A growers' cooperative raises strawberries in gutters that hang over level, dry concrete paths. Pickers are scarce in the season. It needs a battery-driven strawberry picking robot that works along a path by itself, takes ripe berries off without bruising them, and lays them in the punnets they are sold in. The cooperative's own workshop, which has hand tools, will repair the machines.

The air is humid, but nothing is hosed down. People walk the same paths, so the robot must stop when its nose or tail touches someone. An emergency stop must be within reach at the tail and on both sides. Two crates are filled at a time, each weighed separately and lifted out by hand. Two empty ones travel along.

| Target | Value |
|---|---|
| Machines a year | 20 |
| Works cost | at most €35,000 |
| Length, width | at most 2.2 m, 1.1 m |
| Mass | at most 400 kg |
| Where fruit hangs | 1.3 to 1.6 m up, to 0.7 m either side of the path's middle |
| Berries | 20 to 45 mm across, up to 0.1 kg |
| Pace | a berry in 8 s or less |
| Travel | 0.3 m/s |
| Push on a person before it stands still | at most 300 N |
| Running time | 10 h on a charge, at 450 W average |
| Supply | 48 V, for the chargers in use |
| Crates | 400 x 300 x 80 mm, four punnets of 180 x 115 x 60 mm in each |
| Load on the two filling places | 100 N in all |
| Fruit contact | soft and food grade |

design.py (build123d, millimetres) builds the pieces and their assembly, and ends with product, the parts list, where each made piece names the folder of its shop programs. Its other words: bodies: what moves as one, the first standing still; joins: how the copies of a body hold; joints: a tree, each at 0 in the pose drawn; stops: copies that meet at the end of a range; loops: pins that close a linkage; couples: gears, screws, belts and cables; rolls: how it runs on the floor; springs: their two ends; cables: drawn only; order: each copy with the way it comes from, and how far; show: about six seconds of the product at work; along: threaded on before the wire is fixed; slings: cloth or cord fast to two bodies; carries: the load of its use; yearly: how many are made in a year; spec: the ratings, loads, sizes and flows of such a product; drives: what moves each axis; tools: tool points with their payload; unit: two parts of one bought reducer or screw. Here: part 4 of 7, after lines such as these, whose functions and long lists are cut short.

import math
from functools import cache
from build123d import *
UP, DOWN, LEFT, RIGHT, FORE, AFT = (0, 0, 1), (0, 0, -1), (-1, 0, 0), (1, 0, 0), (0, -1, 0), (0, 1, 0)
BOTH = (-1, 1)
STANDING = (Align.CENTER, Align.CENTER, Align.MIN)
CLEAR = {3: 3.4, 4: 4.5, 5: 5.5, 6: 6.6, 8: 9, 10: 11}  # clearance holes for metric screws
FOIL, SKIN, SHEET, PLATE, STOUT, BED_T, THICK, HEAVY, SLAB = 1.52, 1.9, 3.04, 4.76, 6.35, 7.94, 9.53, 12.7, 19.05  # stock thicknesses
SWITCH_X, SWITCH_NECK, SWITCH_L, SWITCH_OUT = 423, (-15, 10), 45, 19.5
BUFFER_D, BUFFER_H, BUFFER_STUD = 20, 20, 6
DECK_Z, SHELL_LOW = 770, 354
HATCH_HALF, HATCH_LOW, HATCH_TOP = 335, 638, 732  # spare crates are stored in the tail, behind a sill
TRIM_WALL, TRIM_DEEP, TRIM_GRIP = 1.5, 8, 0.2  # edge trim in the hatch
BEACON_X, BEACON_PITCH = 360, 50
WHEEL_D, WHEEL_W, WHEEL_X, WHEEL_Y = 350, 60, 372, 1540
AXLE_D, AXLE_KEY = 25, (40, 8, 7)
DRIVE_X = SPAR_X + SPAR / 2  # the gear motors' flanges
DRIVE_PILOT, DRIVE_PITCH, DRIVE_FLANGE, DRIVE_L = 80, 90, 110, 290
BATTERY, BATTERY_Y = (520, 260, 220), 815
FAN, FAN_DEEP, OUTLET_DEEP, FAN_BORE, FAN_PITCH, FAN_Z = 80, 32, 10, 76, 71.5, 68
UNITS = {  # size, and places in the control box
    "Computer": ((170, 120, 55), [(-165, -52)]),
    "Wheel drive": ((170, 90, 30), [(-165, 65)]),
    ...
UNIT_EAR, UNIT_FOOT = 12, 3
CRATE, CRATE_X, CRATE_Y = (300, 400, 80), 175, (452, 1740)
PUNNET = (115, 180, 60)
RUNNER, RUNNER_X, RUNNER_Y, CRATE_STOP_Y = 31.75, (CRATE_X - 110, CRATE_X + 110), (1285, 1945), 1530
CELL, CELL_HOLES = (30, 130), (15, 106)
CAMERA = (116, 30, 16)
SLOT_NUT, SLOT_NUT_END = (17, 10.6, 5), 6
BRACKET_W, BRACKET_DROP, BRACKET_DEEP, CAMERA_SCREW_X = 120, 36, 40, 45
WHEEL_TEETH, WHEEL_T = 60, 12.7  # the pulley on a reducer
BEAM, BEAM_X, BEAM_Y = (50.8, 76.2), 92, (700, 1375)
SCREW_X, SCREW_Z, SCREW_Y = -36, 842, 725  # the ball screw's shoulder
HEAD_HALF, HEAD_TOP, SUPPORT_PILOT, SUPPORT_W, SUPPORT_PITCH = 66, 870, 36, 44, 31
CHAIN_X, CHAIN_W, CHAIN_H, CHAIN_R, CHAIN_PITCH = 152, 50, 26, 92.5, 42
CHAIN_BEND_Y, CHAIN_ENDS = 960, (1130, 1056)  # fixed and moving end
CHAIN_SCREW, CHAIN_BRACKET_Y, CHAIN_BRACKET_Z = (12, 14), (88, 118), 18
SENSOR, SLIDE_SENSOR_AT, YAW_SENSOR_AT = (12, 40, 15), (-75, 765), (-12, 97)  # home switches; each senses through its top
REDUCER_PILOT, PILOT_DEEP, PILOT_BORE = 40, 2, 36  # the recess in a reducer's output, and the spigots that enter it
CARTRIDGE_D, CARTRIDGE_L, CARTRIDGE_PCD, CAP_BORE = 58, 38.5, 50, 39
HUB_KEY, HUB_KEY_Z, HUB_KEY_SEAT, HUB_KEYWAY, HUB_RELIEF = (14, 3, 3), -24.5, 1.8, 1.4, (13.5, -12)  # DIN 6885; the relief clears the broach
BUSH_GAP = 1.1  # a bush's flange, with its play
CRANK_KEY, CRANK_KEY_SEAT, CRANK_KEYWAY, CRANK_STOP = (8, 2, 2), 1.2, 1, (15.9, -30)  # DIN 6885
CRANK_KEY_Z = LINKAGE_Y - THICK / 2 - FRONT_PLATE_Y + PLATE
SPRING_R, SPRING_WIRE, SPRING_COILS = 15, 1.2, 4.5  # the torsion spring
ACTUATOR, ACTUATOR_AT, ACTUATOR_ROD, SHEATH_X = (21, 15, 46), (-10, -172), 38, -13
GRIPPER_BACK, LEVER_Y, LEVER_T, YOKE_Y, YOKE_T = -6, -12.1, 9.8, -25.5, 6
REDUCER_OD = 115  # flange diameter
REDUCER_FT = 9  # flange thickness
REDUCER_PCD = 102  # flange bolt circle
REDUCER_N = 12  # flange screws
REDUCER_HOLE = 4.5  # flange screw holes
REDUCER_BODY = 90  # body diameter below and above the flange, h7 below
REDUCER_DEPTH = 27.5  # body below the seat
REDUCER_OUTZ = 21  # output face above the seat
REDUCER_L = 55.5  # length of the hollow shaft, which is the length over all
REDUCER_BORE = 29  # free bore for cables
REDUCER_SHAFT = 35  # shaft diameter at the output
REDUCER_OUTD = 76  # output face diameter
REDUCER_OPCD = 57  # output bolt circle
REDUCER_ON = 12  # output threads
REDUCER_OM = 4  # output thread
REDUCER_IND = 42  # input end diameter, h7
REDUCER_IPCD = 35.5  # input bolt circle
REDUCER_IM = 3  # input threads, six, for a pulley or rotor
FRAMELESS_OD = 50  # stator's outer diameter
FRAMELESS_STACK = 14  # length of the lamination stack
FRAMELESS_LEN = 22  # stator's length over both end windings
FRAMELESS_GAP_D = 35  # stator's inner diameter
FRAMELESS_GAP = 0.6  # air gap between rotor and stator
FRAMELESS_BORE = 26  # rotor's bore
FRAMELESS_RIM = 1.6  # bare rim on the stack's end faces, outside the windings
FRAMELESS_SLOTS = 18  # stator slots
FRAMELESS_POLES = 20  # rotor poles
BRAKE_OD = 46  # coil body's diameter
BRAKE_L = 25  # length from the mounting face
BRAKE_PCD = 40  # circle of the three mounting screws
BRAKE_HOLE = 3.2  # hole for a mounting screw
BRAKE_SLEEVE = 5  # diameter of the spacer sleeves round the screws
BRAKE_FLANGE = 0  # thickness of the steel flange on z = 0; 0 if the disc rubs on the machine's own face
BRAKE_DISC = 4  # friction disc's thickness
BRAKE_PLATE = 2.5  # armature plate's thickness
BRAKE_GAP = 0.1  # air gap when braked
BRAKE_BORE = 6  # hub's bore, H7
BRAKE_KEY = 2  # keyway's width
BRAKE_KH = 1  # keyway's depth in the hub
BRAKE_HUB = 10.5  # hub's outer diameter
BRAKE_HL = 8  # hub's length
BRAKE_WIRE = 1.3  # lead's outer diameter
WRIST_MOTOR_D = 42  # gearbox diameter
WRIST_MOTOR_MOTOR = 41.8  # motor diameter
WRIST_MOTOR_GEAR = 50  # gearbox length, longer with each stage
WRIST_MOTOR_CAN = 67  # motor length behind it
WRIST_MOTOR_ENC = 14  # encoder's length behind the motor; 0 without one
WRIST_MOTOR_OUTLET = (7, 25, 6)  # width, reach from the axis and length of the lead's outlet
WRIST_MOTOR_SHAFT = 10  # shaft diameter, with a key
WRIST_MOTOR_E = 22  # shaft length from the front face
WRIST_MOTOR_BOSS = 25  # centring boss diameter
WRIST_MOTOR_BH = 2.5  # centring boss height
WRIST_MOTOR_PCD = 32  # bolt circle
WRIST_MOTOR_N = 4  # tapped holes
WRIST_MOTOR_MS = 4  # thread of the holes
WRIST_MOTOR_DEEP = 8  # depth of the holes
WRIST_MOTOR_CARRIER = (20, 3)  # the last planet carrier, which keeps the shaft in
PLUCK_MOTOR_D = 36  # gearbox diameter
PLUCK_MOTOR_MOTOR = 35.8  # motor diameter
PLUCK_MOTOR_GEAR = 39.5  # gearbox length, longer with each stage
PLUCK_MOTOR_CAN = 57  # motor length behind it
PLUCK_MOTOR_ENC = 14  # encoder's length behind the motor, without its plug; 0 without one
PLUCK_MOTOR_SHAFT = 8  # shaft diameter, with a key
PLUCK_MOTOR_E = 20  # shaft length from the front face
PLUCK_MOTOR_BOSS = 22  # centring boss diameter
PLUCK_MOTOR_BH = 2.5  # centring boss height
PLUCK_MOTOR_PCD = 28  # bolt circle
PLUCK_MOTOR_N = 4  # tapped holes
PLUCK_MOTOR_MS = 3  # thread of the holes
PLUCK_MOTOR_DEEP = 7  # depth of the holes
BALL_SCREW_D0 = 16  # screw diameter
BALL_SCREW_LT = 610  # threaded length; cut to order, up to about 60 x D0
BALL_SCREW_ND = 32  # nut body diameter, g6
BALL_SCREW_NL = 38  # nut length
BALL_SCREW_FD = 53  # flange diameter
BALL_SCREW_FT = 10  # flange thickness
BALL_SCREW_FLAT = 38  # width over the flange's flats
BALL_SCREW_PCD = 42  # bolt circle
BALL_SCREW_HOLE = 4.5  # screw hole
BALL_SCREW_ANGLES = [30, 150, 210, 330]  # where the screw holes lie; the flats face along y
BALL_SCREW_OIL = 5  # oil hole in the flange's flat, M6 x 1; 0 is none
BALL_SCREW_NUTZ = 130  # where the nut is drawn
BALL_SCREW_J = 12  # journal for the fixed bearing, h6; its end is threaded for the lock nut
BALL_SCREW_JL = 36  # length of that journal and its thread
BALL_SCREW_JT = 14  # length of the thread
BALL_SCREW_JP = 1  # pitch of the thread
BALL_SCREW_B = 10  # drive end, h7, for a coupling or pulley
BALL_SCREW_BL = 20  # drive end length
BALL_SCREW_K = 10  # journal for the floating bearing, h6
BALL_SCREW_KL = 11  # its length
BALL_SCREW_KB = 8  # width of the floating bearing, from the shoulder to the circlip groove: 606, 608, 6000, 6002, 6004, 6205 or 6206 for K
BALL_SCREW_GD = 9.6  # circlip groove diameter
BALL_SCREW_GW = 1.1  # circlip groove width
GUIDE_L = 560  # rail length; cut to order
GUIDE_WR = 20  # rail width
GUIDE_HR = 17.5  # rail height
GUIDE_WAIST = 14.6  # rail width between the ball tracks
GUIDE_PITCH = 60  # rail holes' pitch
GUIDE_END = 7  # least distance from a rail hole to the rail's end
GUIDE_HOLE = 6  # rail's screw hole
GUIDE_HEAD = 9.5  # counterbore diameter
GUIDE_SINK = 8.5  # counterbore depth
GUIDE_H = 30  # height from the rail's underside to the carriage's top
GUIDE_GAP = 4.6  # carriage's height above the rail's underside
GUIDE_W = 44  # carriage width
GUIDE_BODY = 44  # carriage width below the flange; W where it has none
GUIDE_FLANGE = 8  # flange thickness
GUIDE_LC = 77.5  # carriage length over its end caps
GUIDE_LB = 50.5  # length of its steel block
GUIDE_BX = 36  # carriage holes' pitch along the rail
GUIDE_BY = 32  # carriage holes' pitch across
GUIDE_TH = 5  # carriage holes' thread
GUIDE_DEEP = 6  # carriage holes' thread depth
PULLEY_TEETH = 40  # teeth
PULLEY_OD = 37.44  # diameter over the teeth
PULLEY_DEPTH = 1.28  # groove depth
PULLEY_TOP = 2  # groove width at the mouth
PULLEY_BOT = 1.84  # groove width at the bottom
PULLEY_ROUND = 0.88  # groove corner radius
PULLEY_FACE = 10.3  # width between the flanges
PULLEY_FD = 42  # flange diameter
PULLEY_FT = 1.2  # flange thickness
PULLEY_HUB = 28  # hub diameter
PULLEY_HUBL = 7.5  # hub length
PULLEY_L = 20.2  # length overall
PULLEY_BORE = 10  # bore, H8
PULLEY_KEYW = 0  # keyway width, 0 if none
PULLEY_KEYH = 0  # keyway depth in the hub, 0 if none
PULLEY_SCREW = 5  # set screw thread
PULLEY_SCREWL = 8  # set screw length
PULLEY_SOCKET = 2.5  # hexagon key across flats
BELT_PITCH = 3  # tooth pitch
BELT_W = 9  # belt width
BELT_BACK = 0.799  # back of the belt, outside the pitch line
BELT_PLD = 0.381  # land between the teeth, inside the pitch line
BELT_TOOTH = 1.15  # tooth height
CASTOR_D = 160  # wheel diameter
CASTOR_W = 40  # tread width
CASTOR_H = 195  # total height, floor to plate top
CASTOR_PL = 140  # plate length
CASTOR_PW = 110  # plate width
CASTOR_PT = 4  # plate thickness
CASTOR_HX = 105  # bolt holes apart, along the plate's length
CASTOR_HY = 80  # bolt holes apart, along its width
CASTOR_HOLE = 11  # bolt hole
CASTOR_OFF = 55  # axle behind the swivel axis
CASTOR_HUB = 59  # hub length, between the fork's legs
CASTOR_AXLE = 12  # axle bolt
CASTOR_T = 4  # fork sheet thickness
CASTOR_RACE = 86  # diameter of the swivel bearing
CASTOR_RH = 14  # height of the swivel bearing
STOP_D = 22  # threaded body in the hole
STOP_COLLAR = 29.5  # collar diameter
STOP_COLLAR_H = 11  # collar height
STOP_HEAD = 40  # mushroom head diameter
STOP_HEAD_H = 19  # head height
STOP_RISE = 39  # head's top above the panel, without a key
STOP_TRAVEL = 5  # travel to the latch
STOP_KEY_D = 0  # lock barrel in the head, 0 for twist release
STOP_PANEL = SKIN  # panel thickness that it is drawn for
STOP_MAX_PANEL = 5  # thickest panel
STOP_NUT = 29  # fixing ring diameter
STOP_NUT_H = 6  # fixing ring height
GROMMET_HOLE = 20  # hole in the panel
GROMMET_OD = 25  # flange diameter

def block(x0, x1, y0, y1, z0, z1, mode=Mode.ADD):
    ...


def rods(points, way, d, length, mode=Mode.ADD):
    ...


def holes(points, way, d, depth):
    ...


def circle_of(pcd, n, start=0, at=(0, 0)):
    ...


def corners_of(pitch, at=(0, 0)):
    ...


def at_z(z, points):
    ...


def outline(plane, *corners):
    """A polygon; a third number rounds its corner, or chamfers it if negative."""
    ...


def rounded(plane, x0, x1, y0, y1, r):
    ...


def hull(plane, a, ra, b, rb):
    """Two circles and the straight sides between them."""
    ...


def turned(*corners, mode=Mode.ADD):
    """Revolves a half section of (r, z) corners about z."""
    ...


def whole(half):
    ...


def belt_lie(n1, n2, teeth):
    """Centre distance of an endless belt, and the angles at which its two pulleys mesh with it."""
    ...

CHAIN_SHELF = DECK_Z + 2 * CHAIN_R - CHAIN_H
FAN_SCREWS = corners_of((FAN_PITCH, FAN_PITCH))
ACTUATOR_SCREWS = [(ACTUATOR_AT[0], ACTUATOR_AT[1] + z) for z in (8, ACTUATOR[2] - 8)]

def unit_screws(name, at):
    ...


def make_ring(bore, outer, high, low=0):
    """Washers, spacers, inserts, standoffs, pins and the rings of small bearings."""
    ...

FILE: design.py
@cache
def make_grommet(t):
    """A nylon snap bushing with four barbed legs."""
    r, bore, outer, end = GROMMET_HOLE / 2, GROMMET_HOLE / 2 - 1.2, GROMMET_OD / 2, -t - 4
    with BuildPart() as grommet:
        turned((bore, 1.5, -0.5), (outer, 1.5, -0.5), (outer, 0), (r, 0), (r, -t), (r + 0.5, -t), (r - 0.4, end), (bore, end))
        block(-outer, outer, -1, 1, end, 0, Mode.SUBTRACT)
        block(-1, 1, -outer, outer, end, 0, Mode.SUBTRACT)
    return grommet.part


@cache
def make_key(length, wide, high):
    """DIN 6885 A."""
    with BuildPart() as key:
        with BuildSketch():
            SlotOverall(length, wide)
        extrude(amount=high)
    return key.part


@cache
def make_buffer():
    r = BUFFER_D / 2
    with BuildPart() as buffer:
        turned((0, -BUFFER_STUD), (3, -BUFFER_STUD), (3, 0), (r, 0), (r, BUFFER_H), (3, BUFFER_H), (3, BUFFER_H - 8), (0, BUFFER_H - 8))
    return buffer.part


@cache
def make_belt(n1, n2, teeth):
    """HTD 3M; the first pulley is at the origin, the second along x."""
    c = belt_lie(n1, n2, teeth)[0]
    r1, r2 = n1 * BELT_PITCH / math.tau, n2 * BELT_PITCH / math.tau
    a = math.asin((r1 - r2) / c)
    run, wrap = c * math.cos(a), r2 * (math.pi - 2 * a)

    def point(s, h):
        if s < run:
            return (r1 + h) * math.sin(a) + s * math.cos(a), (r1 + h) * math.cos(a) - s * math.sin(a)
        if s < run + wrap:
            t = math.pi / 2 - a - (s - run) / r2
            return c + (r2 + h) * math.cos(t), (r2 + h) * math.sin(t)
        if (s := s - run - wrap) < run:
            return c + (r2 + h) * math.sin(a) - s * math.cos(a), -(r2 + h) * math.cos(a) - s * math.sin(a)
        t = a - math.pi / 2 - (s - run) / r1
        return (r1 + h) * math.cos(t), (r1 + h) * math.sin(t)

    tooth = [(-0.95, 0), (-0.45, BELT_TOOTH), (0.45, BELT_TOOTH), (0.95, 0)]
    with BuildPart() as belt:
        extrude(hull(Plane.XY, (0, 0), r1 + BELT_BACK, (c, 0), r2 + BELT_BACK), BELT_W / 2, both=True)
        extrude(outline(Plane.XY, *[point((k + 0.5) * BELT_PITCH + u, -BELT_PLD - h) for k in range(teeth) for u, h in tooth]), BELT_W / 2, both=True, mode=Mode.SUBTRACT)
    return belt.part


@cache
def make_reducer_pulley():
    """HTD 3M, ordered with a pilot bore and six holes for the reducer's input end."""
    r, half = WHEEL_TEETH * BELT_PITCH / math.tau - BELT_PLD, WHEEL_T / 2
    groove = outline(Plane.XY, (0.3, PULLEY_TOP / 2), (-PULLEY_DEPTH, 0.7), (-PULLEY_DEPTH, -0.7), (0.3, -PULLEY_TOP / 2))
    with BuildPart() as pulley:
        with BuildSketch():
            Circle(r)
            with PolarLocations(r, WHEEL_TEETH):
                add(groove, mode=Mode.SUBTRACT)
        extrude(amount=PULLEY_FACE / 2, both=True)
        rods([(0, 0, -half), (0, 0, PULLEY_FACE / 2)], UP, 2 * r + 5, PULLEY_FT)
        add(make_ring(REDUCER_IND + 0.04, 50, 3, half))
        holes([(0, 0, -half)], UP, REDUCER_BORE, WHEEL_T)
        holes(at_z(-half, circle_of(REDUCER_IPCD, 6)), UP, CLEAR[3], WHEEL_T)
    return pulley.part


@cache
def make_stator():
    """Stack, end windings and the Hall sensors' board."""
    r, bore, coil, tall = FRAMELESS_OD / 2, FRAMELESS_GAP_D / 2, FRAMELESS_OD / 2 - FRAMELESS_RIM, (FRAMELESS_LEN - FRAMELESS_STACK) / 2
    top = FRAMELESS_STACK + tall
    with BuildPart() as stator:
        turned((bore, 0), (bore + 1.3, 0), (bore + 1.3, -tall, -1), (coil, -tall, -1), (coil, 0), (r, 0), (r, FRAMELESS_STACK), (coil, FRAMELESS_STACK), (coil, top + 1.2, -1), (bore + 1.3, top + 1.2), (bore + 1.3, FRAMELESS_STACK), (bore, FRAMELESS_STACK))
        with Locations((0, 0, FRAMELESS_STACK / 2)):
            with PolarLocations(bore, FRAMELESS_SLOTS):
                Box(2.4, 1.2, FRAMELESS_STACK, mode=Mode.SUBTRACT)
    return stator.part


@cache
def make_support_housing():
    """Fixed support unit FK12; the ball screw's shoulder is at z = 0."""
    seat = BEAM_Y[0] - SCREW_Y
    with BuildPart() as housing:
        extrude(rounded(Plane.XY.offset(seat), -SUPPORT_W / 2, SUPPORT_W / 2, -SUPPORT_W / 2, SUPPORT_W / 2, 4), 12)
        rods([(0, 0, seat - 8)], UP, SUPPORT_PILOT, 8)
        rods([(0, 0, seat)], UP, 34, -seat - 1)
        holes([(0, 0, seat - 8)], UP, 29, 11.5)
        holes([(0, 0, seat)], UP, 20.1, -seat)
        holes(at_z(seat, corners_of((SUPPORT_PITCH, SUPPORT_PITCH))), UP, CLEAR[4], 12)
    return housing.part


@cache
def make_energy_chain():
    y, z, half = CHAIN_BEND_Y, DECK_Z + CHAIN_R, CHAIN_W / 2

    def band(outer, inner, wide, mode):
        with BuildSketch(Plane.YZ) as loop:
            with BuildLine():
                Polyline((y, z - outer), (CHAIN_ENDS[0], z - outer), (CHAIN_ENDS[0], z - inner), (y, z - inner))
                ThreePointArc((y, z - inner), (y - inner, z), (y, z + inner))
                Polyline((y, z + inner), (CHAIN_ENDS[1], z + inner), (CHAIN_ENDS[1], z + outer), (y, z + outer))
                ThreePointArc((y, z + outer), (y - outer, z), (y, z - outer))
            make_face()
        extrude(loop.sketch, wide, both=True, mode=mode)

    with BuildPart() as chain:
        band(CHAIN_R, CHAIN_R - CHAIN_H, half, Mode.ADD)
        band(CHAIN_R - 3, CHAIN_R - CHAIN_H + 3, half - 5, Mode.SUBTRACT)
        links = int(math.pi * CHAIN_R / CHAIN_PITCH) + 1
        with Locations(*[Pos(0, y, z) * Rot(180 * k / links, 0, 0) * Pos(0, 0, CHAIN_R) for k in range(links + 1)]):  # gaps between the links' cross bars
            Box(CHAIN_W - 10, 9, 8, mode=Mode.SUBTRACT)
            Box(CHAIN_W, 1.5, 3, mode=Mode.SUBTRACT)
        for end, floor in zip(CHAIN_ENDS, (DECK_Z, CHAIN_SHELF)):  # open end brackets
            block(5 - half, half - 5, end - 30, end, floor + 3, floor + CHAIN_H, Mode.SUBTRACT)
            holes([(s * CHAIN_SCREW[0], end - CHAIN_SCREW[1], floor) for s in BOTH], UP, CLEAR[4], 3)
    return chain.part


@cache
def make_home_switch():
    with BuildPart() as switch:
        extrude(rounded(Plane.XY, -SENSOR[0] / 2, SENSOR[0] / 2, -SENSOR[1] / 2, SENSOR[1] / 2, 1), SENSOR[2])
        holes([(0, y, 0) for y in (-14, 0)], UP, CLEAR[3], SENSOR[2])
        holes([(0, y, SENSOR[2]) for y in (-14, 0)], DOWN, 6.2, 5)
    return switch.part


@cache
def make_gear_motor():
    """The flange is at z = 0."""
    half = DRIVE_FLANGE / 2
    with BuildPart() as motor:
        extrude(rounded(Plane.XY, -half, half, -half, half, 6), -20)
        turned((0, 8), (DRIVE_PILOT / 2, 8, -1), (DRIVE_PILOT / 2, -10), (half - 3, -10), (half - 3, -125), (0, -125))
        extrude(outline(Plane.XY.offset(-125), *[(*p, -8) for p in corners_of((86, 86))[:2] + corners_of((86, 86))[:1:-1]]), -110)
        turned((0, -235), (40, -235), (40, -DRIVE_L, 4), (0, -DRIVE_L))  # brake and encoder
        block(-60, -40, -15, 15, -225, -185)  # terminal box
        holes([(0, 0, 8)], DOWN, 32.2, 38)
        holes(at_z(0, corners_of((DRIVE_PITCH, DRIVE_PITCH))), DOWN, 8, 20)
    return motor.part


@cache
def make_axle():
    collar, end = WHEEL_X + 5 - DRIVE_X, WHEEL_X + WHEEL_W - 9 - DRIVE_X
    with BuildPart() as axle:
        turned((0, -30), (16, -30), (16, collar), (AXLE_D / 2, collar), (AXLE_D / 2, end, -1), (0, end))
        holes([(0, 0, end)], DOWN, 8, 24)
        with BuildSketch(Plane((AXLE_D / 2, 0, (collar + end) / 2), x_dir=UP, z_dir=LEFT)):
            SlotOverall(*AXLE_KEY[:2])
        extrude(amount=4, mode=Mode.SUBTRACT)
    return axle.part


@cache
def make_wheel_centre():
    r = WHEEL_D / 2 - 40
    with BuildPart() as centre:
        turned((AXLE_D / 2 + 0.01, 5), (32, 5), (36, 24), (r - 10, 24), (r - 8, 0), (r, 0), (r, WHEEL_W), (r - 8, WHEEL_W), (r - 10, 36), (36, 36), (32, WHEEL_W - 8), (AXLE_D / 2 + 0.01, WHEEL_W - 8))
        with Locations((0, 0, 10)):
            with PolarLocations(r / 2 + 12, 6):  # ribs
                Box(r - 36, 12, WHEEL_W - 20, align=STANDING)
        block(0, AXLE_D / 2 + 3.3, -AXLE_KEY[1] / 2, AXLE_KEY[1] / 2, 0, WHEEL_W, Mode.SUBTRACT)
    return centre.part


@cache
def make_tyre():
    r = WHEEL_D / 2
    with BuildPart() as tyre:
        turned((r - 40, 0), (r, 0, 10), (r, WHEEL_W, 10), (r - 40, WHEEL_W))
    return tyre.part


@cache
def make_battery():
    x, y, top = BATTERY[0] / 2, BATTERY[1] / 2, BATTERY[2]
    with BuildPart() as battery:
        extrude(outline(Plane.YZ, (-y, 0), (y, 0), (y, top, 5), (-y, top, 5)), x, both=True)
        rods([(x - 40, s * 60, top) for s in BOTH], UP, 18, 14)  # terminals
    return battery.part


@cache
def make_unit(name):
    """A finned electrical unit with two ears, and its terminals along the front."""
    x, y, top = UNITS[name][0][0] / 2, UNITS[name][0][1] / 2, UNITS[name][0][2]
    with BuildPart() as unit:
        extrude(rounded(Plane.XY, -x, x, -y, y, 2), top)
        block(-x - UNIT_EAR, x + UNIT_EAR, -10, 10, 0, UNIT_FOOT)
        block(-x, x, -y, 10 - y, top - 10, top, Mode.SUBTRACT)
        rods([(k * x / 3, 5 - y, top - 10) for k in (-2, -1, 0, 1, 2)], UP, 5, 3)
        for k in range(int(y / 12)):
            block(-x, x, y - 8 - 14 * k, y - 14 - 14 * k, top - 6, top, Mode.SUBTRACT)
        holes(at_z(0, unit_screws(name, (0, 0))), UP, CLEAR[4], UNIT_FOOT)
    return unit.part


@cache
def make_panel_unit(head, high, grip=0, poles=0):
    """Isolator, charging socket, reset button or lamp, for a 22 mm panel hole."""
    with BuildPart() as unit:
        turned((0, high), (head / 2, high, 2), (head / 2, 0), (11, 0), (11, -14), (9, -14), (9, -45), (0, -45))
        if grip:
            block(-head / 2 + 2, head / 2 - 2, -5, 5, high, high + grip)
        if poles:
            holes(at_z(high, circle_of(14, poles)), DOWN, 5, 12)
    return unit.part


@cache
def make_socket_cap():
    with BuildPart() as cap:
        turned((0, 18), (19, 18, 2), (19, 6), (16.5, 6), (16.5, 16), (0, 16))
    return cap.part

@cache
def make_filter(deep):
    """Filter fan or outlet filter, with louvres."""
    half = FAN / 2
    with BuildPart() as unit:
        extrude(rounded(Plane.XY, -half, half, -half, half, 4), deep)
        holes([(0, 0, 0)], UP, FAN_BORE, deep - 4)
        with Locations((0, 0, deep)), GridLocations(0, 8, 1, 7):
            Box(FAN - 28, 4, 8, mode=Mode.SUBTRACT)
        holes(at_z(0, FAN_SCREWS), UP, 4, 8)
    return unit.part


@cache
def make_edge_trim():
    """A channel that grips the sheet's edge, which lies at z = 0."""
    half = SKIN / 2 + TRIM_WALL
    with BuildPart() as trim:
        extrude(outline(Plane.YZ, (-half, -TRIM_DEEP), (-half, TRIM_WALL, 1), (half, TRIM_WALL, 1), (half, -TRIM_DEEP), (SKIN / 2 - TRIM_GRIP, -TRIM_DEEP), (SKIN / 2, 0), (-SKIN / 2, 0), (TRIM_GRIP - SKIN / 2, -TRIM_DEEP)), HATCH_HALF - 5, both=True)
    return trim.part


@cache
def make_slot_nut():
    (long, wide, high), rib = SLOT_NUT, 2.95
    with BuildPart() as nut:
        extrude(outline(Plane.YZ.offset(-SLOT_NUT_END), *whole([(rib, 0.9), (rib, 0), (wide / 2, 0), (wide / 2, 1.8 - high), (wide / 2 - 1.8, -high)])), long)
        holes([(0, 0, 1)], DOWN, 4, high + 1)
    return nut.part


@cache
def make_bumper_switch():
    """It is screwed in until its plunger is just clear of the cam's cone, and locked by a nut."""
    (low, top), tip = SWITCH_NECK, SWITCH_OUT
    with BuildPart() as switch:
        turned((0, tip), (3, tip, 2), (3, top), (6, top), (6, low), (9, low), (9, -SWITCH_L), (0, -SWITCH_L))
    return switch.part


@cache
def make_beacon():
    with BuildPart() as beacon:
        with BuildSketch():
            SlotCenterToCenter(BEACON_PITCH, 16)
        extrude(amount=3)
        turned((0, 0), (17, 0), (15, 26, 6), (0, 26))
        holes([(s * BEACON_PITCH / 2, 0, 0) for s in BOTH], UP, CLEAR[4], 3)
    return beacon.part


@cache
def make_camera():
    x, y, top = CAMERA[0] / 2, CAMERA[1], CAMERA[2]
    with BuildPart() as camera:
        extrude(outline(Plane.YZ, (0, 0), (y, 0), (y, top, -11), (0, top, 3)), x, both=True)
        holes([(k * x, 11, top) for k in (-0.6, 0, 0.6)], DOWN, 9, 2)  # wide lenses look straight up, and take in the fruit on both sides
        holes([(s * CAMERA_SCREW_X, y / 2, 0) for s in BOTH], UP, 3, 6)
    return camera.part


@cache
def make_load_cell():
    x, y, top = CELL[0] / 2, CELL[1] / 2, RUNNER - PLATE
    with BuildPart() as cell:
        extrude(outline(Plane.YZ, (-y, 0), (25 - y, 0), (25 - y, 2), (y, 2), (y, top), (y - 25, top), (y - 25, top - 2), (-y, top - 2)), x, both=True)
        with BuildSketch(Plane.YZ):
            with Locations((0, top / 2)):
                SlotOverall(50, 16)
        extrude(amount=x, both=True, mode=Mode.SUBTRACT)
        holes(at_z(0, corners_of(CELL_HOLES)), UP, 6, top)
    return cell.part


@cache
def make_crate():
    x, y, top = CRATE[0] / 2, CRATE[1] / 2, CRATE[2]
    with BuildPart() as crate:
        extrude(rounded(Plane.XY, -x, x, -y, y, 12), top)
        extrude(rounded(Plane.XY.offset(4), 4 - x, x - 4, 4 - y, y - 4, 8), top, mode=Mode.SUBTRACT)
        for side in (Plane.XZ, Plane.YZ):  # hand holes
            with BuildSketch(side):
                with Locations((0, top - 26)):
                    SlotOverall(100, 28)
            extrude(amount=y, both=True, mode=Mode.SUBTRACT)
    return crate.part


@cache
def make_punnet():
    x, y, top = PUNNET[0] / 2, PUNNET[1] / 2, PUNNET[2]
    with BuildPart() as punnet:
        loft([rounded(Plane.XY, 10 - x, x - 10, 10 - y, y - 10, 10), rounded(Plane.XY.offset(top), -x, x, -y, y, 20)], ruled=True)
        loft([rounded(Plane.XY.offset(1), 11 - x, x - 11, 11 - y, y - 11, 9), rounded(Plane.XY.offset(top), 1 - x, x - 1, 1 - y, y - 1, 19)], ruled=True, mode=Mode.SUBTRACT)
    return punnet.part


@cache
def make_actuator_case():
    x, y, top = ACTUATOR[0] / 2, ACTUATOR[1], ACTUATOR[2]
    with BuildPart() as case:
        extrude(outline(Plane.XY, (-x, 0), (x, 0), (x, y, 4), (-x, y, 4)), top)
        holes([(0, 9, top)], DOWN, 6.1, 33)
        holes([(0, 0, z - ACTUATOR_AT[1]) for _, z in ACTUATOR_SCREWS], AFT, 3, 4.5)
    return case.part


@cache
def make_actuator_rod():
    with BuildPart() as rod:
        rods([(0, 0, -25)], UP, 6, 25 + ACTUATOR_ROD)
        holes([(0, -3, ACTUATOR_ROD - 4)], AFT, 2, 6)
    return rod.part


@cache
def make_torsion_spring():
    """As wound up: its coils midway between action bar and gripper, and a leg along the axis at each end."""
    pitch, r, bend = SPRING_WIRE + 0.05, SPRING_R, SPRING_WIRE
    high = SPRING_COILS * pitch
    low = (-GRIPPER_BACK - BUSH_GAP - high) / 2
    with BuildPart() as spring:
        with BuildLine() as wire:
            coil = Helix(pitch, high, r, center=(0, 0, low))
            first = TangentArc(coil @ 0, (r, -bend, low - bend), tangent=-(coil % 0))
            last = TangentArc(coil @ 1, (-r, -bend, low + high + bend), tangent=coil % 1)
            for arc, leg in ((first, 3.4), (last, 4.4)):
                Line(arc @ 1, arc @ 1 + (arc % 1) * leg)
        path = wire.wire()
        with BuildSketch(Plane(path @ 0, z_dir=path % 0)):
            Circle(SPRING_WIRE / 2)
        sweep(path=path)
    return spring.part


@cache
def make_reducer_housing():
    up = (Align.CENTER, Align.CENTER, Align.MIN)
    with BuildPart() as case:
        with Locations((0, 0, -REDUCER_DEPTH)):
            Cylinder(REDUCER_BODY / 2, REDUCER_DEPTH + REDUCER_OUTZ - 1, align=up)
        chamfer(case.edges().filter_by(GeomType.CIRCLE), 0.8)
        Cylinder(REDUCER_OD / 2, REDUCER_FT, align=up)
        with Locations((0, 0, REDUCER_FT)):
            with PolarLocations(REDUCER_PCD / 2, REDUCER_N):
                Hole(REDUCER_HOLE / 2, REDUCER_FT)
        with BuildSketch(Plane.XY.offset(0.2 * REDUCER_DEPTH - REDUCER_DEPTH)):  # joint of the input cover
            Circle(REDUCER_BODY / 2 + 1)
            Circle(REDUCER_BODY / 2 - 0.4, mode=Mode.SUBTRACT)
        extrude(amount=0.5, mode=Mode.SUBTRACT)
        with Locations((0, 0, -REDUCER_DEPTH)):
            with PolarLocations(0.43 * REDUCER_BODY, 6, start_angle=30):  # sunk screws of the cover
                Cylinder(0.035 * REDUCER_BODY, 4, mode=Mode.SUBTRACT)
        with Locations((0, 0, 2)):  # the output turns in here, on its rollers
            Cylinder(REDUCER_OUTD / 2 + 0.45, REDUCER_OUTZ, align=up, mode=Mode.SUBTRACT)
        Hole(REDUCER_SHAFT / 2 + 0.45)
    return case.part


@cache
def make_reducer_output():
    with BuildPart() as disc:
        with Locations((0, 0, 2.3)):
            Cylinder(REDUCER_OUTD / 2, REDUCER_OUTZ - 2.3, align=(Align.CENTER, Align.CENTER, Align.MIN))
        chamfer(disc.edges().filter_by(GeomType.CIRCLE), 0.5)
        with Locations((0, 0, REDUCER_OUTZ)):
            with PolarLocations(REDUCER_OPCD / 2, REDUCER_ON):
                Hole(REDUCER_OM / 2, 1.5 * REDUCER_OM)
            Cylinder(REDUCER_PILOT / 2, 2 * PILOT_DEEP, mode=Mode.SUBTRACT)  # centring recess, H7
        Hole(REDUCER_SHAFT / 2 + 0.45)
    return disc.part


@cache
def make_reducer_input_shaft():
    low, up = REDUCER_OUTZ + 1 - REDUCER_L, (Align.CENTER, Align.CENTER, Align.MIN)
    with BuildPart() as shaft:
        with Locations((0, 0, low)):
            Cylinder(REDUCER_SHAFT / 2, REDUCER_L, align=up)
            Cylinder(REDUCER_IND / 2, -REDUCER_DEPTH - 0.4 - low, align=up)
        with Locations((0, 0, low)):
            with PolarLocations(REDUCER_IPCD / 2, 6):
                Cylinder(REDUCER_IM / 2, 9, mode=Mode.SUBTRACT)
        Hole(REDUCER_BORE / 2)
        chamfer(shaft.faces().sort_by(Axis.Z)[-1].edges(), 0.5)
    return shaft.part


@cache
def make_frameless_rotor():
    outer = FRAMELESS_GAP_D / 2 - FRAMELESS_GAP
    with BuildPart() as rotor:
        with Locations((0, 0, FRAMELESS_STACK / 2)):
            Cylinder(outer, FRAMELESS_STACK + 4)  # the magnets stand 2 mm out at each end
            Cylinder(FRAMELESS_BORE / 2, FRAMELESS_STACK + 4, mode=Mode.SUBTRACT)
            with PolarLocations(outer, FRAMELESS_POLES):
                Box((outer - FRAMELESS_BORE / 2) * 1.1, 0.5, FRAMELESS_STACK + 4, mode=Mode.SUBTRACT)  # between the magnets
    return rotor.part


def brake_helper(d, low, high):
    """Upright round bars where the three screws pass."""
    with BuildPart() as bars:
        with Locations(*[(BRAKE_PCD / 2 * math.cos(math.radians(a)), BRAKE_PCD / 2 * math.sin(math.radians(a)), (low + high) / 2) for a in (90, 210, 330)]):
            Cylinder(d / 2, high - low)
    return bars.part


@cache
def make_brake_body():
    low = BRAKE_FLANGE + BRAKE_DISC + BRAKE_PLATE + BRAKE_GAP
    with BuildPart() as body:
        with Locations((0, 0, (low + BRAKE_L) / 2)):
            Cylinder(BRAKE_OD / 2, BRAKE_L - low)
        chamfer(body.edges().group_by(Axis.Z)[-1], 0.01 * BRAKE_OD)
        with Locations((0, 0, BRAKE_L)):
            Cylinder(BRAKE_PCD * 0.36, 1.6, mode=Mode.SUBTRACT)  # shallow recess on the back
        add(brake_helper(BRAKE_SLEEVE, 0, low + 1))
        if BRAKE_FLANGE:
            with Locations((0, 0, BRAKE_FLANGE / 2)):
                Cylinder(BRAKE_OD / 2, BRAKE_FLANGE)
        with Locations((0, 0, BRAKE_L / 2)):
            Cylinder(BRAKE_HUB / 2 + 0.5, BRAKE_L, mode=Mode.SUBTRACT)
        add(brake_helper(BRAKE_HOLE, 0, BRAKE_L), mode=Mode.SUBTRACT)
        with Locations((0, -BRAKE_OD / 2, low + 0.3 * (BRAKE_L - low))):
            Box(2 * BRAKE_WIRE + 1, 6, BRAKE_WIRE + 1, mode=Mode.SUBTRACT)  # where the leads come out
    return body.part


@cache
def make_brake_plate():
    low = BRAKE_FLANGE + BRAKE_DISC
    with BuildPart() as plate:
        with Locations((0, 0, low + BRAKE_PLATE / 2)):
            Cylinder(BRAKE_OD / 2 - 0.5, BRAKE_PLATE)
            Cylinder(BRAKE_HUB / 2 + 0.5, BRAKE_PLATE, mode=Mode.SUBTRACT)
        add(brake_helper(BRAKE_SLEEVE + 0.4, low, low + BRAKE_PLATE), mode=Mode.SUBTRACT)  # it slides on the sleeves
    return plate.part


@cache
def make_brake_rotor():
    with BuildPart() as rotor:
        with Locations((0, 0, BRAKE_FLANGE + BRAKE_DISC / 2)):
            Cylinder((BRAKE_PCD - BRAKE_SLEEVE) / 2 - 1, BRAKE_DISC)
        with Locations((0, 0, BRAKE_FLANGE + BRAKE_HL / 2)):
            Cylinder(BRAKE_HUB / 2, BRAKE_HL)
            Cylinder(BRAKE_BORE / 2, BRAKE_HL, mode=Mode.SUBTRACT)
            Box(BRAKE_KEY, BRAKE_BORE / 2 + BRAKE_KH, BRAKE_HL, align=(Align.CENTER, Align.MIN, Align.CENTER), mode=Mode.SUBTRACT)
    return rotor.part


@cache
def make_wrist_motor_gearbox():
    with BuildPart() as box:
        with Locations((0, 0, -WRIST_MOTOR_GEAR / 2)):
            Cylinder(WRIST_MOTOR_D / 2, WRIST_MOTOR_GEAR)
        chamfer(box.edges(), 0.4)
        with BuildSketch(Plane.XY.offset(-WRIST_MOTOR_DEEP - 1), Plane.XY.offset(2 - WRIST_MOTOR_GEAR)):
            Circle(WRIST_MOTOR_D / 2)
            Circle(WRIST_MOTOR_D / 2 - 0.4, mode=Mode.SUBTRACT)
        extrude(amount=0.5, mode=Mode.SUBTRACT)  # joints of front cover, ring gear and motor flange
        with Locations((0, 0, WRIST_MOTOR_BH / 2)):
            Cylinder(WRIST_MOTOR_BOSS / 2, WRIST_MOTOR_BH)
        with PolarLocations(WRIST_MOTOR_PCD / 2, WRIST_MOTOR_N, 45):
            Cylinder(WRIST_MOTOR_MS / 2, 2 * WRIST_MOTOR_DEEP, mode=Mode.SUBTRACT)
        Cylinder(WRIST_MOTOR_SHAFT / 2 + 0.1, 2 * WRIST_MOTOR_DEEP, mode=Mode.SUBTRACT)
        holes([(0, 0, 0.1 - WRIST_MOTOR_DEEP)], DOWN, WRIST_MOTOR_CARRIER[0] + 0.4, WRIST_MOTOR_CARRIER[1] + 0.2)
    return box.part


@cache
def make_wrist_motor_motor():
    end = -WRIST_MOTOR_GEAR - WRIST_MOTOR_CAN
    with BuildPart() as motor:
        with Locations((0, 0, end + WRIST_MOTOR_CAN / 2)):
            Cylinder(WRIST_MOTOR_MOTOR / 2, WRIST_MOTOR_CAN)
        fillet(motor.edges().group_by(Axis.Z)[0], WRIST_MOTOR_MOTOR * 0.03)
        with Locations((0, 0, end + WRIST_MOTOR_CAN * 0.45)):
            Cylinder(WRIST_MOTOR_MOTOR / 2 + 0.08, WRIST_MOTOR_CAN * 0.6)  # flux ring rolled round the can
        if WRIST_MOTOR_ENC:
            with Locations((0, 0, end - WRIST_MOTOR_ENC / 2)):
                Cylinder(WRIST_MOTOR_MOTOR * 0.45, WRIST_MOTOR_ENC)  # encoder under its cap
            wide, reach, long = WRIST_MOTOR_OUTLET
            block(-wide / 2, wide / 2, 0, reach, end - long, end)  # the six-core lead leaves rearward, beside the encoder; its plug is at the wrist board
        else:
            with Locations((0, 0, end - 1)):
                Cylinder(WRIST_MOTOR_MOTOR * 0.16, 2)  # rear bearing
            with Locations((WRIST_MOTOR_MOTOR * 0.33, 0, end - 2.5), (-WRIST_MOTOR_MOTOR * 0.33, 0, end - 2.5)):
                Box(0.5, WRIST_MOTOR_MOTOR * 0.09, 7)  # terminals
    return motor.part


@cache
def make_wrist_motor_shaft():
    with BuildPart() as shaft:
        with Locations((0, 0, (WRIST_MOTOR_E - WRIST_MOTOR_DEEP) / 2)):
            Cylinder(WRIST_MOTOR_SHAFT / 2, WRIST_MOTOR_E + WRIST_MOTOR_DEEP)
        chamfer(shaft.edges().group_by(Axis.Z)[-1], 0.4)
        rods([(0, 0, -WRIST_MOTOR_DEEP)], DOWN, *WRIST_MOTOR_CARRIER)
        with BuildSketch(Plane((WRIST_MOTOR_SHAFT / 2, 0, CARTRIDGE_L + HUB_KEY_Z), x_dir=UP, z_dir=LEFT)):
            SlotOverall(*HUB_KEY[:2])
        extrude(amount=HUB_KEY_SEAT, mode=Mode.SUBTRACT)
    return shaft.part


@cache
def make_pluck_motor_gearbox():
    with BuildPart() as box:
        with Locations((0, 0, -PLUCK_MOTOR_GEAR / 2)):
            Cylinder(PLUCK_MOTOR_D / 2, PLUCK_MOTOR_GEAR)
        chamfer(box.edges(), 0.4)
        with BuildSketch(Plane.XY.offset(-PLUCK_MOTOR_DEEP - 1), Plane.XY.offset(2 - PLUCK_MOTOR_GEAR)):
            Circle(PLUCK_MOTOR_D / 2)
            Circle(PLUCK_MOTOR_D / 2 - 0.4, mode=Mode.SUBTRACT)
        extrude(amount=0.5, mode=Mode.SUBTRACT)  # joints of front cover, ring gear and motor flange
        with Locations((0, 0, PLUCK_MOTOR_BH / 2)):
            Cylinder(PLUCK_MOTOR_BOSS / 2, PLUCK_MOTOR_BH)
        with PolarLocations(PLUCK_MOTOR_PCD / 2, PLUCK_MOTOR_N, 45):
            Cylinder(PLUCK_MOTOR_MS / 2, 2 * PLUCK_MOTOR_DEEP, mode=Mode.SUBTRACT)
        Cylinder(PLUCK_MOTOR_SHAFT / 2 + 0.1, 2 * PLUCK_MOTOR_DEEP, mode=Mode.SUBTRACT)
    return box.part


@cache
def make_pluck_motor_motor():
    end = -PLUCK_MOTOR_GEAR - PLUCK_MOTOR_CAN
    with BuildPart() as motor:
        with Locations((0, 0, end + PLUCK_MOTOR_CAN / 2)):
            Cylinder(PLUCK_MOTOR_MOTOR / 2, PLUCK_MOTOR_CAN)
        fillet(motor.edges().group_by(Axis.Z)[0], PLUCK_MOTOR_MOTOR * 0.03)
        with Locations((0, 0, end + PLUCK_MOTOR_CAN * 0.45)):
            Cylinder(PLUCK_MOTOR_MOTOR / 2 + 0.08, PLUCK_MOTOR_CAN * 0.6)  # flux ring rolled round the can
        if PLUCK_MOTOR_ENC:
            with Locations((0, 0, end - PLUCK_MOTOR_ENC / 2)):
                Cylinder(PLUCK_MOTOR_MOTOR * 0.45, PLUCK_MOTOR_ENC)  # encoder under its cap
            with Locations((0, -PLUCK_MOTOR_MOTOR * 0.2, end - PLUCK_MOTOR_ENC - 2)):
                Box(15, 5, 5)  # six-way plug
            with Locations((0, -PLUCK_MOTOR_MOTOR * 0.2, end - PLUCK_MOTOR_ENC - 3)):
                Box(13, 3.6, 4, mode=Mode.SUBTRACT)
        else:
            with Locations((0, 0, end - 1)):
                Cylinder(PLUCK_MOTOR_MOTOR * 0.16, 2)  # rear bearing
            with Locations((PLUCK_MOTOR_MOTOR * 0.33, 0, end - 2.5), (-PLUCK_MOTOR_MOTOR * 0.33, 0, end - 2.5)):
                Box(0.5, PLUCK_MOTOR_MOTOR * 0.09, 7)  # terminals
    return motor.part


@cache
def make_pluck_motor_shaft():
    with BuildPart() as shaft:
        with Locations((0, 0, (PLUCK_MOTOR_E - PLUCK_MOTOR_DEEP) / 2)):
            Cylinder(PLUCK_MOTOR_SHAFT / 2, PLUCK_MOTOR_E + PLUCK_MOTOR_DEEP)
        chamfer(shaft.edges().group_by(Axis.Z)[-1], 0.4)
        with BuildSketch(Plane((PLUCK_MOTOR_SHAFT / 2, 0, CRANK_KEY_Z), x_dir=UP, z_dir=LEFT)):
            SlotOverall(*CRANK_KEY[:2])
        extrude(amount=CRANK_KEY_SEAT, mode=Mode.SUBTRACT)
    return shaft.part


@cache
def make_ball_screw_screw():
    low = (Align.CENTER, Align.CENTER, Align.MIN)
    with BuildPart() as screw:
        Cylinder(BALL_SCREW_D0 / 2, BALL_SCREW_LT, align=low)  # the ball thread, at its major diameter
        chamfer(screw.edges().filter_by(GeomType.CIRCLE), 0.05 * BALL_SCREW_D0)
        with Locations((0, 0, -BALL_SCREW_JL)):
            Cylinder(BALL_SCREW_J / 2, BALL_SCREW_JL, align=low)
        with Locations((0, 0, -BALL_SCREW_JL - BALL_SCREW_BL)):
            Cylinder(BALL_SCREW_B / 2, BALL_SCREW_BL, align=low)
        with Locations((0, 0, BALL_SCREW_LT)):
            Cylinder(BALL_SCREW_K / 2, BALL_SCREW_KL, align=low)
        ends = screw.edges().filter_by(GeomType.CIRCLE).sort_by(Axis.Z)
        chamfer([ends[0], ends[-1]], 0.5)
        with BuildSketch(Plane.XY.offset(BALL_SCREW_LT + BALL_SCREW_KB)):  # circlip groove
            Circle(BALL_SCREW_K / 2 + 1)
            Circle(BALL_SCREW_GD / 2, mode=Mode.SUBTRACT)
        extrude(amount=BALL_SCREW_GW, mode=Mode.SUBTRACT)
        with BuildSketch(Plane.XY.offset(BALL_SCREW_JT - BALL_SCREW_JL)):  # run-out of the lock nut's thread
            Circle(BALL_SCREW_J / 2 + 1)
            Circle(BALL_SCREW_J / 2 - 0.7 * BALL_SCREW_JP, mode=Mode.SUBTRACT)
        extrude(amount=1.5 * BALL_SCREW_JP, mode=Mode.SUBTRACT)
    return screw.part


@cache
def make_ball_screw_nut():
    low = (Align.CENTER, Align.CENTER, Align.MIN)
    with BuildPart() as nut:
        with Locations((0, 0, BALL_SCREW_NUTZ - BALL_SCREW_FT)):
            Cylinder(BALL_SCREW_FD / 2, BALL_SCREW_FT, align=low)
            Box(BALL_SCREW_FD, BALL_SCREW_FLAT, BALL_SCREW_FT, align=low, mode=Mode.INTERSECT)
        with Locations(*[(BALL_SCREW_PCD / 2 * math.cos(math.radians(a)), BALL_SCREW_PCD / 2 * math.sin(math.radians(a)), BALL_SCREW_NUTZ) for a in BALL_SCREW_ANGLES]):
            Hole(BALL_SCREW_HOLE / 2)
        with Locations((0, 0, BALL_SCREW_NUTZ)):
            Cylinder(BALL_SCREW_ND / 2, BALL_SCREW_NL - BALL_SCREW_FT, align=low)
        chamfer(nut.edges().filter_by(GeomType.CIRCLE).sort_by(Axis.Z)[-1], 0.8)
        with Locations((0, 0, BALL_SCREW_NUTZ)):
            Hole(BALL_SCREW_D0 / 2 + 0.2)
        with Locations((0, 0, BALL_SCREW_NUTZ - BALL_SCREW_FT), (0, 0, BALL_SCREW_NUTZ + BALL_SCREW_NL - BALL_SCREW_FT)):  # seats of the wipers
            Cylinder(BALL_SCREW_D0 / 2 + 0.25 * (BALL_SCREW_ND - BALL_SCREW_D0), 2, mode=Mode.SUBTRACT)
        if BALL_SCREW_OIL:
            with Locations(Location((0, -BALL_SCREW_FLAT / 2, BALL_SCREW_NUTZ - BALL_SCREW_FT / 2), (90, 0, 0))):
                Cylinder(BALL_SCREW_OIL / 2, BALL_SCREW_FLAT - BALL_SCREW_D0 - 2, mode=Mode.SUBTRACT)
    return nut.part


def guide_helper(length, play):  # the rail's section, grown by the play, drawn along x
    w, n, h = GUIDE_WR / 2 + play, GUIDE_WAIST / 2 + play, GUIDE_HR
    with BuildPart() as bar:
        with BuildSketch(Plane.YZ):
            with BuildLine():
                Polyline((0, -play), (w, -play), (w, h * 0.45), (n, h * 0.58), (n, h * 0.68), (w, h * 0.8), (w, h * 0.95 + play), (w - h * 0.05, h + play), (0, h + play), close=True)
            make_face()
            mirror(about=Plane.YZ)
        extrude(amount=length / 2, both=True)
    return bar.part


@cache
def make_guide_rail():
    count = int((GUIDE_L - 2 * GUIDE_END) // GUIDE_PITCH) + 1
    with BuildPart() as rail:
        add(guide_helper(GUIDE_L, 0))
        with Locations((0, 0, GUIDE_HR)):
            with GridLocations(GUIDE_PITCH, 1, count, 1):
                CounterBoreHole(GUIDE_HOLE / 2, GUIDE_HEAD / 2, GUIDE_SINK)
    return rail.part


@cache
def make_guide_carriage():
    with BuildPart() as carriage:
        with Locations((0, 0, GUIDE_H)):
            Box(GUIDE_LB, GUIDE_BODY, GUIDE_H - GUIDE_GAP, align=(Align.CENTER, Align.CENTER, Align.MAX))
            Box(GUIDE_LB, GUIDE_W, GUIDE_FLANGE, align=(Align.CENTER, Align.CENTER, Align.MAX))
        chamfer(carriage.edges().filter_by(Axis.X).group_by(Axis.Z)[-1], GUIDE_H * 0.02)
        with Locations((0, 0, GUIDE_GAP)):  # the plastic end caps, a little smaller than the block
            Box(GUIDE_LC, GUIDE_BODY * 0.97, (GUIDE_H - GUIDE_GAP) * 0.95, align=(Align.CENTER, Align.CENTER, Align.MIN))
        with Locations((GUIDE_LC / 2 - GUIDE_H * 0.04, 0, GUIDE_GAP), (GUIDE_H * 0.04 - GUIDE_LC / 2, 0, GUIDE_GAP)):  # the line between cap and end seal
            Box(0.3, GUIDE_W, GUIDE_H, align=(Align.CENTER, Align.CENTER, Align.MIN), mode=Mode.SUBTRACT)
            Box(0.3, GUIDE_BODY * 0.94, (GUIDE_H - GUIDE_GAP) * 0.92, align=(Align.CENTER, Align.CENTER, Align.MIN))
        add(guide_helper(GUIDE_LC, 0.15), mode=Mode.SUBTRACT)
        with Locations((0, 0, GUIDE_H - GUIDE_DEEP / 2)):
            with GridLocations(GUIDE_BX, GUIDE_BY, 2, 2):
                Cylinder(GUIDE_TH / 2, GUIDE_DEEP, mode=Mode.SUBTRACT)
    return carriage.part


@cache
def make_pulley():
    with BuildSketch() as groove:
        Polygon((0.3, PULLEY_TOP / 2), (-PULLEY_DEPTH, PULLEY_BOT / 2), (-PULLEY_DEPTH, -PULLEY_BOT / 2), (0.3, -PULLEY_TOP / 2), align=None)
        fillet(groove.vertices().sort_by(Axis.X)[:2], PULLEY_ROUND)
    with BuildPart() as pulley:
        with Locations((0, 0, PULLEY_HUBL)):
            Cylinder(PULLEY_OD / 2 - PULLEY_DEPTH - 0.4, PULLEY_L - PULLEY_HUBL, align=(Align.CENTER, Align.CENTER, Align.MIN))
        with Locations((0, 0, PULLEY_HUBL), (0, 0, PULLEY_L - PULLEY_FT)):
            Cylinder(PULLEY_FD / 2, PULLEY_FT, align=(Align.CENTER, Align.CENTER, Align.MIN))
        Cylinder(PULLEY_HUB / 2, PULLEY_HUBL, align=(Align.CENTER, Align.CENTER, Align.MIN))
        Cylinder(PULLEY_BORE / 2, 3 * PULLEY_L, mode=Mode.SUBTRACT)
        if PULLEY_KEYW:
            with Locations((PULLEY_BORE / 4 + PULLEY_KEYH / 2, 0, 0)):
                Box(PULLEY_BORE / 2 + PULLEY_KEYH, PULLEY_KEYW, 3 * PULLEY_L, mode=Mode.SUBTRACT)
        for turn in (0, 90):  # threaded holes for the set screws
            with Locations(Location((0, 0, PULLEY_HUBL / 2), (0, 0, turn)) * Location((0, 0, 0), (0, 90, 0))):
                Cylinder(PULLEY_SCREW / 2 + 0.03, PULLEY_HUB, align=(Align.CENTER, Align.CENTER, Align.MIN), mode=Mode.SUBTRACT)
        with BuildSketch(Plane.XY.offset(PULLEY_HUBL + PULLEY_FT)):
            Circle(PULLEY_OD / 2)
            Circle(PULLEY_OD / 2 - PULLEY_DEPTH - 0.4, mode=Mode.SUBTRACT)
            with PolarLocations(PULLEY_OD / 2, PULLEY_TEETH):
                add(groove.sketch, mode=Mode.SUBTRACT)
        extrude(amount=PULLEY_FACE)
    return pulley.part


@cache
def make_pulley_set_screws():
    with BuildPart() as screws:
        for turn, start in ((0, PULLEY_BORE / 2 + PULLEY_KEYH), (90, PULLEY_BORE / 2)):  # one bears on the key, if any, the other on the shaft
            with BuildSketch(Plane(Location((0, 0, PULLEY_HUBL / 2), (0, 0, turn)) * Location((start, 0, 0), (0, 90, 0)))):
                Circle(PULLEY_SCREW / 2)
            extrude(amount=PULLEY_SCREWL)
            with BuildSketch(Plane(Location((0, 0, PULLEY_HUBL / 2), (0, 0, turn)) * Location((start + PULLEY_SCREWL, 0, 0), (0, 90, 0)))):
                RegularPolygon(PULLEY_SOCKET / 2, 6, major_radius=False)
            extrude(amount=-PULLEY_SCREWL / 2, mode=Mode.SUBTRACT)
    return screws.part


@cache
def make_castor_plate():
    with BuildPart() as plate:
        with Locations((0, 0, -CASTOR_PT / 2)):
            Box(CASTOR_PL, CASTOR_PW, CASTOR_PT)
        fillet(plate.edges().filter_by(Axis.Z), 2.5 * CASTOR_PT)
        with GridLocations(CASTOR_HX, CASTOR_HY, 2, 2):
            Hole(CASTOR_HOLE / 2)
        with Locations((0, 0, -CASTOR_PT)):  # upper ball race
            Cone(0.36 * CASTOR_RACE, 0.46 * CASTOR_RACE, 0.45 * CASTOR_RH, rotation=(180, 0, 0), align=(Align.CENTER, Align.CENTER, Align.MIN))
        floor = CASTOR_PT + CASTOR_RH + CASTOR_T
        with Locations((0, 0, -floor / 2 - 0.2)):  # king pin, riveted under the fork
            Cylinder(CASTOR_AXLE / 2 + 1, floor + 0.4 - CASTOR_PT)
        with Locations((0, 0, -floor - 0.2)):
            Cone(0.8 * CASTOR_AXLE + 1, 0.6 * CASTOR_AXLE, 0.3 * CASTOR_AXLE, rotation=(180, 0, 0), align=(Align.CENTER, Align.CENTER, Align.MIN))
        Cylinder(0.8 * CASTOR_AXLE, CASTOR_PT, mode=Mode.SUBTRACT)  # the pin's head lies sunk in the plate
    return plate.part


@cache
def make_castor_fork():
    top, axle = -CASTOR_PT - CASTOR_RH, CASTOR_D / 2 - CASTOR_H
    with BuildPart() as fork:
        with BuildSketch(Plane.YZ):  # bent sheet: a crown and two legs
            with Locations((0, top - CASTOR_H)):
                RectangleRounded(CASTOR_HUB + 2 * CASTOR_T, 2 * CASTOR_H, 2.5 * CASTOR_T)
                RectangleRounded(CASTOR_HUB, 2 * CASTOR_H - 2 * CASTOR_T, 1.5 * CASTOR_T, mode=Mode.SUBTRACT)
        extrude(amount=2 * CASTOR_D, both=True)
        with BuildSketch(Plane.XZ):  # outline from the side
            with Locations((-CASTOR_OFF, axle)):
                Circle(1.3 * CASTOR_AXLE)
            with Locations((0, top - CASTOR_RH / 2)):
                Rectangle(CASTOR_RACE, CASTOR_RH)
            make_hull()
        extrude(amount=CASTOR_D, both=True, mode=Mode.INTERSECT)
        with Locations((0, 0, top)):  # lower ball race
            Cone(CASTOR_RACE / 2, 0.46 * CASTOR_RACE, 0.5 * CASTOR_RH, align=(Align.CENTER, Align.CENTER, Align.MIN))
        with Locations((0, 0, top)):
            Cylinder(CASTOR_AXLE / 2 + 1.1, 3 * CASTOR_RH, mode=Mode.SUBTRACT)
        with Locations(Location((-CASTOR_OFF, 0, axle), (90, 0, 0))):
            Cylinder(CASTOR_AXLE / 2, CASTOR_HUB + 2 * CASTOR_T + 1.6 * CASTOR_AXLE)
        for side in (-1, 1):  # bolt head and nut
            with BuildSketch(Plane((-CASTOR_OFF, side * (CASTOR_HUB / 2 + CASTOR_T), axle), (1, 0, 0), (0, side, 0))):
                RegularPolygon(0.8 * CASTOR_AXLE, 6, major_radius=False)
            extrude(amount=0.65 * CASTOR_AXLE)
    return fork.part


@cache
def make_castor_wheel():
    with BuildPart() as wheel:
        with Locations(Location((-CASTOR_OFF, 0, CASTOR_D / 2 - CASTOR_H), (90, 0, 0))):
            Cylinder(CASTOR_D / 2, CASTOR_W)
        fillet(wheel.edges().filter_by(GeomType.CIRCLE), 0.16 * CASTOR_W)
        for side in (-1, 1):
            with Locations(Location((-CASTOR_OFF, side * CASTOR_W / 2, CASTOR_D / 2 - CASTOR_H), (90, 0, 0))):
                Cylinder(0.38 * CASTOR_D, 0.06 * CASTOR_W, mode=Mode.SUBTRACT)  # the rim lies in from the tread
                Cylinder(0.33 * CASTOR_D, 0.6 * CASTOR_W, mode=Mode.SUBTRACT)
        with Locations(Location((-CASTOR_OFF, 0, CASTOR_D / 2 - CASTOR_H), (90, 0, 0))):
            Cylinder(0.9 * CASTOR_AXLE + 2, CASTOR_HUB - 0.4)
            Cylinder(CASTOR_AXLE / 2 + 0.1, 2 * CASTOR_HUB, mode=Mode.SUBTRACT)
    return wheel.part


@cache
def make_stop_body():
    with BuildPart() as body:
        Cylinder(STOP_COLLAR / 2, STOP_COLLAR_H, align=(Align.CENTER, Align.CENTER, Align.MIN))
        fillet(body.edges().group_by(Axis.Z)[-1], 1.2)
        Cylinder(STOP_D / 2, STOP_MAX_PANEL + STOP_NUT_H + 2, rotation=(180, 0, 0), align=(Align.CENTER, Align.CENTER, Align.MIN))
        with Locations((0, 0, STOP_COLLAR_H)):
            Cylinder(0.41 * STOP_D + 0.15, 2 * STOP_TRAVEL + 2, mode=Mode.SUBTRACT)  # the head's stem slides here
    return body.part


@cache
def make_stop_head():
    with BuildPart() as head:
        with Locations((0, 0, STOP_RISE - STOP_HEAD_H / 2)):
            Cylinder(STOP_HEAD / 2, STOP_HEAD_H)
        fillet(head.edges().group_by(Axis.Z)[-1], 0.5 * STOP_HEAD_H)
        fillet(head.edges().group_by(Axis.Z)[0], 1.5)
        with Locations((0, 0, STOP_COLLAR_H - 0.8)):
            Cylinder(0.41 * STOP_D, STOP_RISE - STOP_COLLAR_H - 2, align=(Align.CENTER, Align.CENTER, Align.MIN))
        if STOP_KEY_D:
            with Locations((0, 0, STOP_RISE - 1)):
                Cylinder(STOP_KEY_D / 2, 5, align=(Align.CENTER, Align.CENTER, Align.MIN))
            with Locations((0, 0, STOP_RISE + 4)):
                Box(2, 0.55 * STOP_KEY_D, 6, mode=Mode.SUBTRACT)  # keyway
        else:
            with BuildSketch(Plane.XY.offset(STOP_RISE)):  # arrows that show the way to turn
                for a in (0, 120, 240):
                    SlotArc(CenterArc((0, 0), 0.19 * STOP_HEAD, a, 60), 0.035 * STOP_HEAD)
                    with Locations(Location((0.19 * STOP_HEAD * math.cos(math.radians(a)), 0.19 * STOP_HEAD * math.sin(math.radians(a)), 0), (0, 0, a + 30))):
                        RegularPolygon(0.07 * STOP_HEAD, 3)
            extrude(amount=-0.7, mode=Mode.SUBTRACT)
    return head.part


@cache
def make_stop_nut():
    with BuildPart() as nut:
        with Locations((0, 0, -STOP_PANEL - STOP_NUT_H / 2)):
            Cylinder(STOP_NUT / 2, STOP_NUT_H)
            with PolarLocations(STOP_NUT / 2, 12):
                Cylinder(0.05 * STOP_NUT, STOP_NUT_H, mode=Mode.SUBTRACT)
            Cylinder(STOP_D / 2, STOP_NUT_H, mode=Mode.SUBTRACT)
    return nut.part
